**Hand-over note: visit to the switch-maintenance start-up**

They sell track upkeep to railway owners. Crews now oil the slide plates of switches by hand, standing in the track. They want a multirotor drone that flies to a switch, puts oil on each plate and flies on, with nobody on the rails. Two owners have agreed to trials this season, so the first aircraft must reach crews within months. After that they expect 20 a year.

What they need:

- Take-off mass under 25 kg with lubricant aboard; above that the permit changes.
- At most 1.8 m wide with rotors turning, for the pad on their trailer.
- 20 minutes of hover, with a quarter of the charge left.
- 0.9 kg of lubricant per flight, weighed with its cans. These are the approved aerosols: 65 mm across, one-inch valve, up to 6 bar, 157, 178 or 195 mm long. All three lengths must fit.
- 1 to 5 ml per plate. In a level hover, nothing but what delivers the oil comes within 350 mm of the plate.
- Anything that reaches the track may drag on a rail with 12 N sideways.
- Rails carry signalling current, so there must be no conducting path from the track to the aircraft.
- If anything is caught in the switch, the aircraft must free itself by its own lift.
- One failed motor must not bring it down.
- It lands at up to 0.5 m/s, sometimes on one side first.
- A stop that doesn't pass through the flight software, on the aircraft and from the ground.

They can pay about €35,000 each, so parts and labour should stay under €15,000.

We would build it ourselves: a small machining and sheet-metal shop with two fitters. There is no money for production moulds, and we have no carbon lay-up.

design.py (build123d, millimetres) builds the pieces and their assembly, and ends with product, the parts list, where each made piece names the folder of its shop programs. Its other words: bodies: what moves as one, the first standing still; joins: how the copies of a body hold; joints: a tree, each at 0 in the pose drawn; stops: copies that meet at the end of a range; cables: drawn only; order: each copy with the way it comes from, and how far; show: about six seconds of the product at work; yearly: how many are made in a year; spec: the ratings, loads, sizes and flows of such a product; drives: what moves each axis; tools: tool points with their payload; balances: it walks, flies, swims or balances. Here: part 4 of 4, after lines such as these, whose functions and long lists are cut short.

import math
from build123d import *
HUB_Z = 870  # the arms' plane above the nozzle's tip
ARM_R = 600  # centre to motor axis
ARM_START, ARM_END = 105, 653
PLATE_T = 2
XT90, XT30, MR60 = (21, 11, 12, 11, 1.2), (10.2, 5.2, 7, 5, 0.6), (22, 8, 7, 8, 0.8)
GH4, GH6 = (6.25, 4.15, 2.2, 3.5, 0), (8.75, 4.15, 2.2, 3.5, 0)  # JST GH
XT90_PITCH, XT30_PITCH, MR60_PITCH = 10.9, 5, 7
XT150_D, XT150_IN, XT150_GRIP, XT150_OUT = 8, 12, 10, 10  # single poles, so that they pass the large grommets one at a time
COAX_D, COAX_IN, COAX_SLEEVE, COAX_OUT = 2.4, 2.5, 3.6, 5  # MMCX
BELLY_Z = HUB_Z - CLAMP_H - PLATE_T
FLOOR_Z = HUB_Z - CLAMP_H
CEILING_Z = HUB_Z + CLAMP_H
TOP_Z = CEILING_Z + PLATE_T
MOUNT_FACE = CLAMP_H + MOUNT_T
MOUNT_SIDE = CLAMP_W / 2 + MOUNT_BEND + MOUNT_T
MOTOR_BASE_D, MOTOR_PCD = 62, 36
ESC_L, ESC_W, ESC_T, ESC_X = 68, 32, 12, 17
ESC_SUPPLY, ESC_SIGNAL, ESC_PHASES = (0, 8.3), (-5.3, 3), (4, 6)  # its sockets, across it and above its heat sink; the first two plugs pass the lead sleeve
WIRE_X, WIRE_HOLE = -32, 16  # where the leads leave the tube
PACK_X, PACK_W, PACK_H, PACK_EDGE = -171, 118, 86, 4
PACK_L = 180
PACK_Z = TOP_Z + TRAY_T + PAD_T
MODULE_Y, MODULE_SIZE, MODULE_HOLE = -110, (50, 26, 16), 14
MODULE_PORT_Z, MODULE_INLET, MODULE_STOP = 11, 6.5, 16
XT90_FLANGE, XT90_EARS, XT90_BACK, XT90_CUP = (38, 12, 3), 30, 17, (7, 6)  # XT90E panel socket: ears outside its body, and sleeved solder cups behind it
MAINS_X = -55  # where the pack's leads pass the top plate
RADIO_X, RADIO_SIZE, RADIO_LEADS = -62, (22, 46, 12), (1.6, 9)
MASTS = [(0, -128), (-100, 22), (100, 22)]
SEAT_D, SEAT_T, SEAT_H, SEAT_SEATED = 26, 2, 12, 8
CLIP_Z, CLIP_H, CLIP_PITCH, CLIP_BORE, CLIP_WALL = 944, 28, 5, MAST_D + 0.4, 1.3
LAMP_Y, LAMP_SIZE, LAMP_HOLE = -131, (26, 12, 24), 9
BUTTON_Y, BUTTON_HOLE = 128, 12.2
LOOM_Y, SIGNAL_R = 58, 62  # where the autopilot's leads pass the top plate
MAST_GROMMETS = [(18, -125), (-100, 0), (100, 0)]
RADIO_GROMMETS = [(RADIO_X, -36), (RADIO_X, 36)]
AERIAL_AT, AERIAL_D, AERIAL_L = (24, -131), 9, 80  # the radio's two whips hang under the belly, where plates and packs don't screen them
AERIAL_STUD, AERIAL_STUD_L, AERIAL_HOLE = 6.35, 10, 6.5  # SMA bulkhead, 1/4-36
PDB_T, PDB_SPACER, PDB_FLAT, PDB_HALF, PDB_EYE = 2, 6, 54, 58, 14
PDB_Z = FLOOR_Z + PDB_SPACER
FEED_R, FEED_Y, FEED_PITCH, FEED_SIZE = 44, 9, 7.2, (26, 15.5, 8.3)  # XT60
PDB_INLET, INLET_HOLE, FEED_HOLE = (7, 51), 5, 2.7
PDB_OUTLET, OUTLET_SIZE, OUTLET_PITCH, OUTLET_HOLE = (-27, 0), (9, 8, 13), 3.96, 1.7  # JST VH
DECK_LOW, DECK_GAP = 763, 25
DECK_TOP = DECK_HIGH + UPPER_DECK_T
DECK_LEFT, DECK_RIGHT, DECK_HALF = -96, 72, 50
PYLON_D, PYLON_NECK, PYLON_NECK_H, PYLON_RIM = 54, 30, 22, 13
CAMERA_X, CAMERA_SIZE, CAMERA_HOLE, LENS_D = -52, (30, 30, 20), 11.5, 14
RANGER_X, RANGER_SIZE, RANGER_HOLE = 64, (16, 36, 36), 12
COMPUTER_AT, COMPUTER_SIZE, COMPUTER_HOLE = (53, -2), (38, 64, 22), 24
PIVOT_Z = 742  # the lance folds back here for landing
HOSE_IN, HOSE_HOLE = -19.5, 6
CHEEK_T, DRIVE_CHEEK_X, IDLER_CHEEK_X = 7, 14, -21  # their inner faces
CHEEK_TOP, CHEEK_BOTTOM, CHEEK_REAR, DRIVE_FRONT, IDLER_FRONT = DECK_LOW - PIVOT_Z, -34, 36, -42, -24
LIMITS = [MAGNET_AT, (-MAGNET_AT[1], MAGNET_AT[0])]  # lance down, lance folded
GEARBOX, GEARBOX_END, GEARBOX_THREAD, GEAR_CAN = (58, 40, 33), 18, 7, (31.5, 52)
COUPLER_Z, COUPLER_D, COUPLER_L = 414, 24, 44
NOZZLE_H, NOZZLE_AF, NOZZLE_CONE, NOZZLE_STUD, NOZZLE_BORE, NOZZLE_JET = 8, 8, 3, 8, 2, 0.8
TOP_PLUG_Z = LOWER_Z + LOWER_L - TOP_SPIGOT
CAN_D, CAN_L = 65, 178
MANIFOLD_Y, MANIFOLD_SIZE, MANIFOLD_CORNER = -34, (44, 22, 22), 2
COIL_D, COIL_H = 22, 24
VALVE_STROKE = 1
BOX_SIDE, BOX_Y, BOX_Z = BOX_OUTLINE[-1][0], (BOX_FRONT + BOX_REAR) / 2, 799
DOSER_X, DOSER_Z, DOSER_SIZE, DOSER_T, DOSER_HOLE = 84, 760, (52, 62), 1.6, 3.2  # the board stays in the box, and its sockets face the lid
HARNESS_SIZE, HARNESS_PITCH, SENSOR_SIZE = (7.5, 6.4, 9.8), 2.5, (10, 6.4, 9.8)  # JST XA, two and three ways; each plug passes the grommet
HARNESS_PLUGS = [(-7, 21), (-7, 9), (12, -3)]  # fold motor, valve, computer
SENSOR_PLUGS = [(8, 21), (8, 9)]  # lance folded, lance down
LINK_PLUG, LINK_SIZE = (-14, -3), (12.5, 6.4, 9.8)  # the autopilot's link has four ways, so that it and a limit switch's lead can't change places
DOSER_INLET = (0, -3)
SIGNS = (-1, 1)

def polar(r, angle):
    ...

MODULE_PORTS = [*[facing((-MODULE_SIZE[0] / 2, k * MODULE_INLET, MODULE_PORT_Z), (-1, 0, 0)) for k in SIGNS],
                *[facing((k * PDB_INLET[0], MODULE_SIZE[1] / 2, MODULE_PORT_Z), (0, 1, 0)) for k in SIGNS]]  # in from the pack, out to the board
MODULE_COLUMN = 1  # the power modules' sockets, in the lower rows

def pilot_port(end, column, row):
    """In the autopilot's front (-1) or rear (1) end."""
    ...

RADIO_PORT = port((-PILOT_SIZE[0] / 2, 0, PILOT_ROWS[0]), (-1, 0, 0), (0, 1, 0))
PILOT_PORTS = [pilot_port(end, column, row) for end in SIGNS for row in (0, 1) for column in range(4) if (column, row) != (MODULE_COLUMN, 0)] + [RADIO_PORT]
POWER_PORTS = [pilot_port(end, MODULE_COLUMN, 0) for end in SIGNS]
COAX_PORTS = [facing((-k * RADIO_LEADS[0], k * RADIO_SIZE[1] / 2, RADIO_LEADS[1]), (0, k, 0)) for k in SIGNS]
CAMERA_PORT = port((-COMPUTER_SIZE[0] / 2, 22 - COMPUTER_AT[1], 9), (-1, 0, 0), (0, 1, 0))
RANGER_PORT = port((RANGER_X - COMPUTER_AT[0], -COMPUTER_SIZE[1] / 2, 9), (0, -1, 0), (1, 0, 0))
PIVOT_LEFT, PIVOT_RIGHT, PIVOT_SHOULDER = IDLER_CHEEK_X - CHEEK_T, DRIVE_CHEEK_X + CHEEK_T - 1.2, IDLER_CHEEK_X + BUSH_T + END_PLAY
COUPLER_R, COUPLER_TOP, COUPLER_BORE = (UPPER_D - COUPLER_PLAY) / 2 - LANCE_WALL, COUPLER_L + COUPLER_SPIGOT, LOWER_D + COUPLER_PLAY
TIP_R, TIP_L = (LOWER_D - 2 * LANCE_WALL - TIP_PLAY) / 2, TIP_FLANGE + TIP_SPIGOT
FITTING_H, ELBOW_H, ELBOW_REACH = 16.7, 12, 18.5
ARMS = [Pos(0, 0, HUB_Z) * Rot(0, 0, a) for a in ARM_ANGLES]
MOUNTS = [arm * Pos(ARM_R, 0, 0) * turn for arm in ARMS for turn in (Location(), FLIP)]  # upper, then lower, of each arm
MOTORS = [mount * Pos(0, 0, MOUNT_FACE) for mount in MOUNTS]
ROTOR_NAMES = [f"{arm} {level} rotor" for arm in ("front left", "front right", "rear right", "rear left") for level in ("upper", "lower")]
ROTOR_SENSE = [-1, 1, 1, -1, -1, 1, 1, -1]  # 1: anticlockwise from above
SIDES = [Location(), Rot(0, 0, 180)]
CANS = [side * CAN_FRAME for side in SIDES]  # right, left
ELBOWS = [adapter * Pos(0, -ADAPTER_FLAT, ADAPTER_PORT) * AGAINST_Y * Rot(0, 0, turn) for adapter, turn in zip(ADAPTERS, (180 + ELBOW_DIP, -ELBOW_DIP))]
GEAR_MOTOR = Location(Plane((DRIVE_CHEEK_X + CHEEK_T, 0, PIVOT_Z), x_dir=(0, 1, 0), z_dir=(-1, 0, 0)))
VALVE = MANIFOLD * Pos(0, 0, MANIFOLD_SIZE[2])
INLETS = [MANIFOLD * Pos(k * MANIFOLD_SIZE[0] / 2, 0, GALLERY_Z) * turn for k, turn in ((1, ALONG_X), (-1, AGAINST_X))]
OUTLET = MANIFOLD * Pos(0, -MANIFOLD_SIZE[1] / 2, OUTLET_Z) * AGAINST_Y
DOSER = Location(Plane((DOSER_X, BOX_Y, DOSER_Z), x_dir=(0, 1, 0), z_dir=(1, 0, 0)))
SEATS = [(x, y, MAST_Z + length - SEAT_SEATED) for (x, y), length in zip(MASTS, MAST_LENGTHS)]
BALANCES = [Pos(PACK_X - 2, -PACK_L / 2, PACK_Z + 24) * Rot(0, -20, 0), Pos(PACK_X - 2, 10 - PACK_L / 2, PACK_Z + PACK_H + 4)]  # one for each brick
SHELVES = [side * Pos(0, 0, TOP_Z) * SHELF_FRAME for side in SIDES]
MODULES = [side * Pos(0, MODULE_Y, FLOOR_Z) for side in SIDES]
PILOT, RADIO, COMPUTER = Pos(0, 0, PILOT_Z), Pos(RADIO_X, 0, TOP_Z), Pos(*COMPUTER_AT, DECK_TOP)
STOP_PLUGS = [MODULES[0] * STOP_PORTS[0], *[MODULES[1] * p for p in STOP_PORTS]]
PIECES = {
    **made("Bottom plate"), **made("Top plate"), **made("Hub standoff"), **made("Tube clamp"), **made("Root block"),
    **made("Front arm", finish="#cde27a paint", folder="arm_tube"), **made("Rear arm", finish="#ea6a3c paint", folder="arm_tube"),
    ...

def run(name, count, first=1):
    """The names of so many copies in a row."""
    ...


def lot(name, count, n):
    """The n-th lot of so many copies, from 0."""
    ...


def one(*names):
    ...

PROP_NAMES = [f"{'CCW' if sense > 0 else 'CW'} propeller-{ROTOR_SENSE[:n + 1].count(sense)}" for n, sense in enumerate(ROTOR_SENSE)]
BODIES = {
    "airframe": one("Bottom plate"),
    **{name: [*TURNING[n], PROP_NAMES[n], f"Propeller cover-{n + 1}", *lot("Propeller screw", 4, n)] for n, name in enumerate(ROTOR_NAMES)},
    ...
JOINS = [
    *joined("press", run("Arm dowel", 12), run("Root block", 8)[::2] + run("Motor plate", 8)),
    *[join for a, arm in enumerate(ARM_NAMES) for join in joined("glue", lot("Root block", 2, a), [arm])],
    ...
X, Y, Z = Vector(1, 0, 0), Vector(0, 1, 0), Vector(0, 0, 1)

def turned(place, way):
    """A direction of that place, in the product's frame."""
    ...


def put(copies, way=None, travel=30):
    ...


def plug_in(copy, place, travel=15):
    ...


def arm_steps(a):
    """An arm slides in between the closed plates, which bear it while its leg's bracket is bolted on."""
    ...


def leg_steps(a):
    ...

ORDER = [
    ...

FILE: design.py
    put("@distribution", Z, 50), put(run("Board screw", 4), Z, 50), put(run("Aerial", 2), -Z), put(run("Aerial nut", 2), Z),
    *[plug_in(f"Mains plug-{4 * n + k + 1}", MODULES[n] * MODULE_PORTS[k]) for n in range(2) for k in (2, 3)],
    put("@top plate", Z, 50), put(run("Standoff screw", 4, 9), Z), *[step for a in range(4) for step in arm_steps(a)], *[step for a in range(4) for step in leg_steps(a)],
    put(["@tray 1", "@tray 2"], Z, 60), put(run("Tray screw", 4), Z), *[{"put": [f"Inner tray screw-{n + 1}"], "path": [[0, 0, 30], list(turned(SIDES[n], -X) * 140)]} for n in range(2)],
    *[plug_in(f"Mains plug-{4 * n + k + 1}", MODULES[n] * MODULE_PORTS[k]) for n in range(2) for k in (1, 0)],
    *[plug_in(f"{name}-{n + 1}", place, 12) for name, places in (("Stop plug", STOP_PLUGS), ("Coax plug", COAX_PORTS), ("Autopilot plug", PILOT_PORTS), ("Module plug", POWER_PORTS))
      for n, place in enumerate(places)],
    put("Cable tie-1", X, 50), put("Dosing lid-1", X, 20), put(run("Box screw", 4, 5), X),  # once all of the payload's leads are plugged in
    {"put": one("Dome"), "path": [[0, 0, 50], [0, 250, 0]]}, put(run("Dome screw", 4), Z),
    *[put(f"@can {n + 1}", turned(CANS[n], X), 100) for n in range(2)], {"put": run("Can strap", 2), "in_place": "tied"},
    *[put([f"Jack screw-{n + 1}", f"Jack tip-{n + 1}"], turned(CANS[n], -Z)) for n in range(2)],
    *[put([f"Battery-{n + 1}", *lot("Balance plug", 2, n)], turned(SIDES[n], -X), 140) for n in range(2)], {"put": run("Battery strap", 4), "in_place": "tied"},
    *[step for n in range(8) for step in (put(PROP_NAMES[n], turned(MOTORS[n], Z)), put(f"Propeller cover-{n + 1}", turned(MOTORS[n], Z)), put(lot("Propeller screw", 4, n), turned(MOTORS[n], Z)))],
    *[plug_in(f"Battery plug-{n + 1}", SHELVES[n]) for n in range(2)],
]

CABLE_BEND = 3.3  # radius, in diameters
RED, DARK, HOSE = "#c8352b rubber", "black rubber", "#2a2c30 plastic"
MAINS_D, BRANCH_D, PHASE_D, LOOM_D, SIGNAL_D, WIRE_D, HOSE_D = 6, 3.5, 3, 2.5, 2, 1.5, 4  # 8, 14 and 16 AWG, multicore leads, 20 AWG, 4 x 2 tube

BRANCH_LANE, SIGNAL_LANE = 2.6, 7  # beside an arm's axis
LOOM_LANES = (-4.2, -1.4, 1.4, 4.2)  # four leads side by side
LOOM_Z = CEILING_Z - 11  # the leads run at this height between the plates
PHASE_Z = MOUNT_FACE + 2
DECK_Z = DECK_LOW + 15  # and at this between the decks
COMPUTER_Z = DECK_TOP + COMPUTER_SIZE[2] / 2


def at(place, *corners):
    return [(place * Pos(corner)).position for corner in corners]


def lead(d, finish, corners, on_lance=0):
    """A cable along these corners, which are rounded; its last points may ride on the lance."""
    corners = [Vector(corner) for corner in corners]
    ways = [(b - a).normalized() for a, b in zip(corners, corners[1:])]
    points = [(corners[0], ways[0])]
    for corner, before, after in zip(corners[1:], ways, ways[1:]):
        reach = CABLE_BEND * d * math.tan(math.radians(before.get_angle(after)) / 2)
        points += [(corner - before * reach, before), (corner + after * reach, after)]
    points.append((corners[-1], ways[-1]))
    bodies = ["airframe"] * (len(points) - on_lance) + ["lance"] * on_lance
    return {"d": d, "finish": finish, "through": [[body, list(p), list(way)] for body, (p, way) in zip(bodies, points)]}


def from_pilot(end, column, row):
    """The back of one of the autopilot's plugs."""
    return at(PILOT * pilot_port(end, column, row), (0, 0, GH4[2]))[0]


def rotor_leads(n):
    """Supply and signal to one controller, and its three phases to the motor."""
    arm, k = ARMS[n // 2], -1 if n % 2 else 1
    feed_end, feed_z = FEED_R + FEED_SIZE[0] - 2, PDB_Z + PDB_T + FEED_SIZE[2] / 2 - HUB_Z

    def to_controller(lane, x, size, y, z):
        """Along the arm, out through the sleeve at x, and into a plug."""
        return at(MOUNTS[n], (x, lane, z), (x, MOUNT_SIDE + y, z), (ESC_X - ESC_L / 2 - size[2], MOUNT_SIDE + y, z))

    leads = []
    for finish, pole in ((RED, 1), (DARK, -1)):
        y, z = k * FEED_Y + pole * FEED_PITCH / 2, pole * XT30_PITCH / 2  # both sockets of an arm have plus on their anticlockwise side
        leads.append(lead(BRANCH_D, finish, at(arm, (feed_end, y, feed_z), (feed_end + 6, y, feed_z), (ARM_START - 8, k * BRANCH_LANE, k * z))
                          + to_controller(BRANCH_LANE, WIRE_X - 3.6, XT30, ESC_SUPPLY[1], z)))
    eye, = at(arm, (SIGNAL_R, k * 1.6, LOOM_Z - HUB_Z))
    start = from_pilot(1 if eye.Y > 0 else -1, ((1, 0), (2, 3))[eye.X > 0][abs(eye.X) > abs(eye.Y)], 1)
    leads.append(lead(SIGNAL_D, DARK, [start, (start.X, eye.Y, start.Z), (eye.X, eye.Y, start.Z), eye,
                                       *at(arm, (SIGNAL_R + 20, k * 1.6, LOOM_Z - HUB_Z), (ARM_START, k * SIGNAL_LANE, 5), (ARM_R - 80, k * SIGNAL_LANE, -k * ESC_SIGNAL[0])),
                                       *to_controller(SIGNAL_LANE, WIRE_X, GH4, ESC_SIGNAL[1], -ESC_SIGNAL[0])]))
    start, side = ESC_X + ESC_L / 2 + MR60[2], MOUNT_SIDE + ESC_PHASES[1]
    for j, finish in enumerate((DARK, RED, DARK)):
        x, y, z, angle = start + 10 + 3.2 * j, 29 + 3.5 * j, MR60_PITCH * (1 - j) - ESC_PHASES[0], 48 + 8 * j
        leads.append(lead(PHASE_D, finish, at(MOUNTS[n], (start, side, z), (x, side, z), (x, y, PHASE_Z), (y / math.tan(math.radians(angle)), y, PHASE_Z),
                                              (*polar(MOTOR_BASE_D / 2, angle), PHASE_Z))))
    return leads


def pack_leads(n):
    """From a pack to its plug, from the socket to the power module, and on to the distribution board."""
    side, face, port_z, leads = SIDES[n], -PACK_L / 2, FLOOR_Z + MODULE_PORT_Z, []
    for finish, k in ((RED, 1), (DARK, -1)):
        pole, x, z = k * XT90_PITCH / 2, PACK_X - 23 - 3 * k, PACK_Z + 64 + 11 * k
        plug, ahead, cup, bend = at(SHELVES[0], *[(pole, 0, along) for along in (XT90_FLANGE[2] + XT90[2], 30, -XT90_BACK - XT90_CUP[1], -XT90_BACK - XT90_CUP[1] - 10.5)])
        turn = plug + (ahead - plug) * ((z - plug.Z) / (ahead.Z - plug.Z))
        leads.append(lead(MAINS_D, finish, at(side, (x, face, z), (x, MODULE_Y, z), turn, plug)))
        y = MODULE_Y + k * MODULE_INLET
        leads.append(lead(MAINS_D, finish, at(side, cup, bend, (MAINS_X, MODULE_Y + 2 * k, TOP_Z + 20 + 4 * k), (MAINS_X, y, port_z), (-MODULE_SIZE[0] / 2 - XT150_OUT, y, port_z))))
        leads.append(lead(MAINS_D, finish, at(side, (k * PDB_INLET[0], MODULE_Y + MODULE_SIZE[1] / 2 + XT150_OUT, port_z), (k * PDB_INLET[0], -PDB_INLET[1], port_z))))
        x, z = PACK_X - 40 + 3 * k, PACK_Z + 41 - 5 * k
        leads.append(lead(LOOM_D, RED, at(side, (x, face, z), (x, face - 15, z)) + at(side * BALANCES[0], (-4 * k, -2.5, 19 - 2 * k), (-4 * k, -2.5, 4))))
        top, loop = at(BALANCES[1], (4 * k, -2.5, 4), (4 * k, -2.5, 13))
        leads.append(lead(LOOM_D, RED, at(side, top, loop, (top.X, face - 11, loop.Z), (top.X, face - 11, PACK_Z + PACK_H - 8), (top.X, face, PACK_Z + PACK_H - 8))))
    return leads


def from_autopilot(end, column, z=LOOM_Z):
    """Out of the lower row at its front (-1) or rear (1) end, and down through the top plate."""
    start, x = from_pilot(end, column, 0), LOOM_LANES[column]
    return [start, start + (0, 3 * end, 0), (x, end * LOOM_Y, start.Z), (x, end * LOOM_Y, z)]


def up_mast(n, bulge):
    """Up through the top plate and the clip, and in a loop to the antenna."""
    (x, y), eye, top = MASTS[n], MAST_GROMMETS[n], SEATS[n][2] + SEAT_H
    y -= CLIP_PITCH
    return [(*eye, LOOM_Z), (*eye, TOP_Z + 16), (x, y, CLIP_Z - 8), (x, y, CLIP_Z + CLIP_H + 6), (x + bulge, y, top - 30), (x + bulge / 2, y - 8, top - 10), (x + bulge / 2, y - 8, top)]


def from_radio(k, side, plug=0):
    """Out of its front (-1) or rear (1) end, and down through the top plate."""
    x, y, z = RADIO_X + side * RADIO_LEADS[0], k * abs(RADIO_GROMMETS[0][1]), TOP_Z + RADIO_LEADS[1]
    return [(x, k * (RADIO_SIZE[1] / 2 + plug), z), (x, y, z), (x, y, LOOM_Z + 4)]


def from_button(k):
    """From one of its tags, in a loop to the rear module."""
    x, z, top = MODULE_STOP - 1.25 * k, FLOOR_Z + 7.5 + 1.5 * k, FLOOR_Z + MODULE_SIZE[2] + GH4[2]
    return [(2.5 * k, BUTTON_Y, TOP_Z - 23), (2.5 * k, BUTTON_Y, z), (x, BUTTON_Y, z), (x, BUTTON_Y, LOOM_Z), (x, -MODULE_Y, LOOM_Z), (x, -MODULE_Y, top)]


def into_box(column, row, size, place, pole=0):
    """Through the box's grommet and tie, and in a loop behind the lid to a plug, or to one pole of it."""
    y, z, loop = BOX_Y + LOOM_LANES[column], BOX_Z + 3 * row, BOX_SIDE - 5.5 + 3 * row
    end, = at(DOSER, (place[0] + pole, place[1], DOSER_T + size[2]))
    return [(loop, y, z), (loop, end.Y, end.Z), end]


def along_decks(x, column, row, *plug):
    """Along the decks' rear edge, up to the grommet and into the box."""
    y = BOX_Y + LOOM_LANES[column]
    return [(x, y, DECK_Z + 3 * row), (38, y, DECK_Z + 3 * row), (DECK_RIGHT - 7, y, BOX_Z + 3 * row), *into_box(column, row, *plug)]


def down_pylon(x, y, top):
    return [(x, y, top), (x, y, DECK_Z + 3)]


def under_board(k):
    """A link to the payload passes round the distribution board, which can come out without it."""
    behind, under = PDB_HALF + 8, FLOOR_Z + 3.5
    return [(2.6 * k, behind, LOOM_Z - 10), (2.6 * k, behind, under), (2.6 * k, 46, under), (7 * k, 35, under), *down_pylon(4 * k, 2.5, under)]


def hub_leads():
    module_top, lamp_z, radio_z = FLOOR_Z + MODULE_SIZE[2], FLOOR_Z + LAMP_SIZE[2] - 4, LOOM_Z + 4
    plug_top, lane = PDB_Z + PDB_T + OUTLET_SIZE[2], LOOM_LANES[MODULE_COLUMN]
    (x0, y0), aerial_top = AERIAL_AT, BELLY_Z + AERIAL_STUD_L
    to_radio, = at(PILOT * RADIO_PORT, (0, 0, GH4[2]))
    window_x, window_z = CAMERA_X + 17.5, COMPUTER_Z + 3
    return [
        *[lead(SIGNAL_D, DARK, from_autopilot(end, MODULE_COLUMN) + [(lane, end * (-MODULE_Y - 6), LOOM_Z), (lane, end * (-MODULE_Y - 6), module_top)]) for end in SIGNS],
        lead(SIGNAL_D, DARK, from_autopilot(-1, 2, lamp_z) + [(LOOM_LANES[2], LAMP_Y + LAMP_SIZE[1] / 2, lamp_z)]),
        *[lead(LOOM_D, DARK, from_autopilot(end, column) + up_mast(n, bulge)) for n, (end, column, bulge) in enumerate(((-1, 3, -16), (-1, 0, 16), (1, 3, 16)))],
        lead(SIGNAL_D, DARK, [to_radio, (RADIO_X, 0, to_radio.Z), (RADIO_X, 0, TOP_Z + RADIO_SIZE[2])]),
        # Coax to both aerials
        lead(SIGNAL_D, DARK, from_radio(-1, 1, COAX_OUT) + [(x0 + 8, y0 + 26, radio_z), (x0, y0, radio_z), (x0, y0, aerial_top)]),
        lead(SIGNAL_D, DARK, from_radio(1, -1, COAX_OUT) + [(-x0, -y0, radio_z), (-x0, -y0, aerial_top)]),
        # The stop pair: button, rear module, radio, front module
        lead(WIRE_D, RED, from_button(-1)), lead(WIRE_D, DARK, from_button(1)),
        *[lead(SIGNAL_D, DARK, from_radio(k, k) + [(-MODULE_STOP, -k * MODULE_Y, radio_z), (-MODULE_STOP, -k * MODULE_Y, module_top + GH4[2])]) for k in SIGNS],
        # 12 V to the dosing board, and a serial link each to it and to the computer
        *[lead(SIGNAL_D, finish, [(PDB_OUTLET[0] + 2 * k, 0, plug_top), (PDB_OUTLET[0] + 2 * k, 0, plug_top + 10 - 2 * k), *down_pylon(-1.4 * k, -3, plug_top + 10 - 2 * k),
                                  *along_decks(-1.4 * k, column, 1, OUTLET_SIZE, DOSER_INLET, k * OUTLET_PITCH / 2)]) for finish, k, column in ((RED, 1, 2), (DARK, -1, 1))],
        lead(SIGNAL_D, DARK, from_autopilot(1, 2, LOOM_Z + 3) + under_board(1) + along_decks(4, 0, 1, LINK_SIZE, LINK_PLUG)),
        lead(SIGNAL_D, DARK, from_autopilot(1, 0, LOOM_Z + 3) + under_board(-1)
             + [(window_x, 2.5, DECK_Z + 3), (window_x, 2.5, window_z), (window_x, 26, window_z), (COMPUTER_AT[0] - COMPUTER_SIZE[0] / 2, 26, window_z)]),
    ]


def payload_leads():
    x, y = COMPUTER_AT
    camera, ranger = (at(COMPUTER * p, (0, 0, GH4[2]))[0] for p in (CAMERA_PORT, RANGER_PORT))
    limit_x, (down, folded) = IDLER_CHEEK_X + 3.5, [(y, PIVOT_Z + z) for y, z in LIMITS]
    leads = [
        lead(LOOM_D, DARK, [(x - 12, y + COMPUTER_SIZE[1] / 2, COMPUTER_Z - 2), (x - 12, BOX_Y + LOOM_LANES[3], BOX_Z + 3), *into_box(3, 1, HARNESS_SIZE, HARNESS_PLUGS[2])]),
        lead(LOOM_D, DARK, [(CAMERA_X, 8, DECK_LOW + PLATE_T + CAMERA_SIZE[2]), (CAMERA_X, 8, camera.Z), (-PYLON_NECK / 2, camera.Y, camera.Z), camera]),
        lead(SIGNAL_D, DARK, [(RANGER_X, -RANGER_SIZE[1] / 2, DECK_LOW - 12), (RANGER_X, -DECK_HALF - 6, DECK_LOW - 12), (RANGER_X, -DECK_HALF - 6, ranger.Z), ranger]),
        lead(SIGNAL_D, DARK, [(limit_x, down[0] - 5, down[1]), (limit_x, IDLER_FRONT - 7, down[1]), (PIVOT_LEFT - 6, IDLER_FRONT - 7, down[1]), (PIVOT_LEFT - 6, BOX_Y + LOOM_LANES[2], down[1]),
                              *along_decks(PIVOT_LEFT - 6, 2, 0, SENSOR_SIZE, SENSOR_PLUGS[1])]),
        lead(SIGNAL_D, DARK, [(limit_x, folded[0] + 5, folded[1]), (limit_x, BOX_Y + LOOM_LANES[2], folded[1]), *along_decks(limit_x, 2, -1, SENSOR_SIZE, SENSOR_PLUGS[0])]),
    ]
    for column, (finish, k) in enumerate(((RED, 1), (DARK, -1))):
        drop, coil_y = (CAMERA_X + 12 - k, -22 - 1.5 * k), MANIFOLD_Y - 1.5 * k
        leads.append(lead(WIRE_D, finish, [(-COIL_D / 2, coil_y, COMPUTER_Z), (-COIL_D, coil_y, COMPUTER_Z), (*drop, COMPUTER_Z), (*drop, DECK_Z), (k - 18, -15 - 1.5 * k, DECK_Z),
                                           *along_decks(k - 18, column, 0, HARNESS_SIZE, HARNESS_PLUGS[1], -k * HARNESS_PITCH / 2)]))
        tag, = at(GEAR_MOTOR, (GEARBOX_END - GEARBOX[0] - GEAR_CAN[1] - 8, -10.4 * k, -GEARBOX[2] / 2))
        turn = tag.Y - 7 + k
        leads.append(lead(WIRE_D, finish, [tag, (tag.X, turn, tag.Z), (30 + k, turn, DECK_Z + 4), (30 + k, 0, DECK_Z + 4), (30 + k, 30, DECK_Z - 3),
                                           *along_decks(30 + k, column, -1, HARNESS_SIZE, HARNESS_PLUGS[0], -k * HARNESS_PITCH / 2)]))
    return leads


def hoses():
    leads = []
    for elbow, inlet in zip(ELBOWS, INLETS):
        mouth, ahead = at(elbow, (ELBOW_REACH, 0, ELBOW_H), (ELBOW_REACH + 1, 0, ELBOW_H))
        before, end = at(inlet, (0, 0, FITTING_H + 20), (0, 0, FITTING_H))
        leads.append(lead(HOSE_D, HOSE, [mouth, mouth + (ahead - mouth) * ((end.Z - mouth.Z) / (ahead.Z - mouth.Z)), before, end]))
    (start, loop), z = at(OUTLET, (0, 0, FITTING_H), (0, 0, FITTING_H + 42)), PIVOT_Z + HOSE_IN  # the loop is the fold's slack
    leads.append(lead(HOSE_D, HOSE, [start, loop, (0, loop.Y, z), (0, 4.5, z), (0, 4.5, z - 40), (0, 0, z - 70), (0, 0, COUPLER_Z + COUPLER_TOP + FITTING_H)], 7))
    top, tip = TOP_PLUG_Z - FITTING_H, NOZZLE_H + TIP_L + FITTING_H
    coil = [(*polar(6.5, 90 * k), top - 30 - 15 * k) for k in range(21)]  # this slack lets either plug come out far enough to free the hose
    corners = [(0, 0, top), (0, 0, top - 8), *coil, (0, 0, tip + 8), (0, 0, tip)]
    return leads + [lead(HOSE_D, HOSE, corners, 2 * len(corners) - 2)]


CABLES = [cable for leads in (*map(rotor_leads, range(8)), *map(pack_leads, range(2)), hub_leads(), payload_leads(), hoses()) for cable in leads]


def spin(degrees):
    return {name: sense * degrees for name, sense in zip(ROTOR_NAMES, ROTOR_SENSE)}


product = {
    "name": "Switch-lubricating coaxial octocopter",
    "yearly": 20,
    "pieces": PIECES,
    "bodies": BODIES,
    "joins": JOINS,
    "joints": [
        *[{"name": name, "type": "hinge", "on": "airframe", "moves": name, "at": list(p.position), "axis": [0, 0, 1]} for name, p in zip(ROTOR_NAMES, MOTORS)],
        {"name": "lance fold", "type": "hinge", "on": "airframe", "moves": "lance", "at": [0, 0, PIVOT_Z], "axis": [1, 0, 0], "range": [0, 90]},
        {"name": "dosing valve", "type": "slide", "on": "airframe", "moves": "plunger", "at": list(VALVE.position), "axis": [0, 0, 1], "range": [0, VALVE_STROKE]},
    ],
    "stops": [
        {"joint": "lance fold", "at": 0, "between": one("Knuckle", "Guard")}, {"joint": "lance fold", "at": 90, "between": one("Knuckle", "Stop bar")},
        {"joint": "dosing valve", "at": 0, "between": one("Valve plunger", "Manifold")}, {"joint": "dosing valve", "at": VALVE_STROKE, "between": one("Valve plunger", "Valve body")},
    ],
    "drives": [
        *[{"joint": name, "by": [f"Motor stator-{n + 1}", f"Motor magnets-{n + 1}"], "rated": 1.9, "peak": 2.4, "speed": 22200} for n, name in enumerate(ROTOR_NAMES)],
        # The clutch limits the gear motor's 3.5 N m; the worm locks itself, and needs no brake
        {"joint": "lance fold", "by": one("Fold gearbox", "Fold output"), "rated": 3, "peak": 3, "speed": 48},
        {"joint": "dosing valve", "by": one("Valve body", "Valve plunger"), "rated": 8, "peak": 8, "speed": 100},  # the coil opens it, and its own spring shuts it
    ],
    "tools": [
        {"on": "Nozzle-1", "at": [0, 0, 0], "payload_kg": 0},
        *[{"on": f"Can holder-{n + 1}", "at": list((p * Pos(0, 0, -CAN_L / 2)).position), "payload_kg": 0.45} for n, p in enumerate(CANS)],
    ],
    "balances": True,  # it flies, and stands on its legs once the lance is folded
    # Supply rails
    #   44.4 V: two packs in parallel, 50 A in a hover, 135 A at rated power and 192 A for seconds. Each pack: XT90, 8 AWG, power module with 100 A fuse, main switch and XT150 sockets, distribution board.
    #           Each of the eight motors: 30 A fuse, XT60, 14 AWG pair in its arm (17 A at 750 W, 24 A peak), XT30, 60 A controller, MR60, three 16 AWG phases.
    #   5 V:    a 3 A regulator in each power module, ahead of the main switch, by its lead to the autopilot, which feeds lamp and three antennas.
    #           The radio has a 0.5 A regulator of its own in each module, also ahead of the switch, by the spare ways of its stop leads; its lead to the autopilot carries only data.
    #           The autopilot has one signal lead to each controller; the motors have no encoders or brakes. The radio has a coax to each aerial.
    #   12 V:   3 A converter with a 4 A fuse on the distribution board, by a pair down the pylon to the dosing board; 2.7 A at most. From there: valve coil (0.35 A, fused, low-side switch),
    #           fold motor (1.2 A, H-bridge limited to 1.6 A), the computer (0.7 A, fused), which feeds camera and rangefinder, and at 3.3 V the board's controller and two Hall limit switches.
    #           That controller and the computer each have a 3.3 V serial link of their own to the autopilot, which so learns where the lance stands.
    # Stop:     the latching button and the radio's stop contact lie across one pair that runs to both main switches, not through the autopilot. Closing either cuts 44.4 V and 12 V,
    #           and the valve shuts without current. The contact closes only on the guarded stop command from the ground.
    #           A broken pair leaves the power on, but prevents the next start: the autopilot blocks the rotors until the button and then the ground's stop have each silenced the dosing board,
    #           which takes both main switches, and it has answered again.
    #           Releasing the button starts nothing: the rotors are started and stopped from the ground station, with everyone clear of them.
    # Failsafe: a lost link or a low pack never stops a rotor. The autopilot shuts the valve, climbs clear of the track, folds the lance, flies home and lands.
    #           If the lance doesn't report folded, it lands creeping forward: 4 N on the tip slips the clutch, and the ground folds the lance.
    "cables": CABLES,
    "order": ORDER,
    "show": [
        {"move": {**spin(1440), "lance fold": 90}, "seconds": 2, "steady": True},
        {"move": {**spin(2880), "lance fold": 0}, "seconds": 2, "steady": True},
        {"move": {**spin(3240), "dosing valve": VALVE_STROKE}, "seconds": 0.5, "steady": True},
        {"move": spin(3960), "seconds": 1, "steady": True},
        {"move": {**spin(4320), "dosing valve": 0}, "seconds": 0.5, "steady": True},
    ],
    "spec": {
        "grams": 20000,
        "volts": 44.4,
        "flows": [  # the hoses, from each can's elbow to its inlet and from the outlet by the collar to the tip, are among the cables, so each passage is listed apart
            {"of": "oil", "bar": 6, "in": list(at(INLETS[0], (0, 0, FITTING_H - 2))[0]), "out": list(at(OUTLET, (0, 0, FITTING_H - 2))[0]), "bore": 1.5,
             "open": {"dosing valve": VALVE_STROKE}, "shut": {"dosing valve": 0}},
            {"of": "oil", "bar": 6, "in": [0, 0, COUPLER_Z + COUPLER_TOP + FITTING_H - 2], "out": [0, 0, TOP_PLUG_Z - FITTING_H + 2], "bore": 1.5},
            {"of": "oil", "bar": 6, "in": [0, 0, NOZZLE_H + TIP_L + FITTING_H - 2], "out": [0, 0, 0.5], "bore": NOZZLE_JET},
        ],
        "loads": [
            *[{"on": f"Motor base-{n + 1}", "newtons": 55, "way": [0, 0, 1]} for n in range(2)],  # full thrust
            {"on": "Foot-1", "newtons": 400, "way": [0, 0, 1]},  # a landing at 0.5 m/s on two legs
            {"on": "Nozzle-1", "newtons": 12, "way": [1, 0, 0]},  # the tip drags on a rail
            {"in": "Manifold-1", "bar": 6},
        ],
    },
}
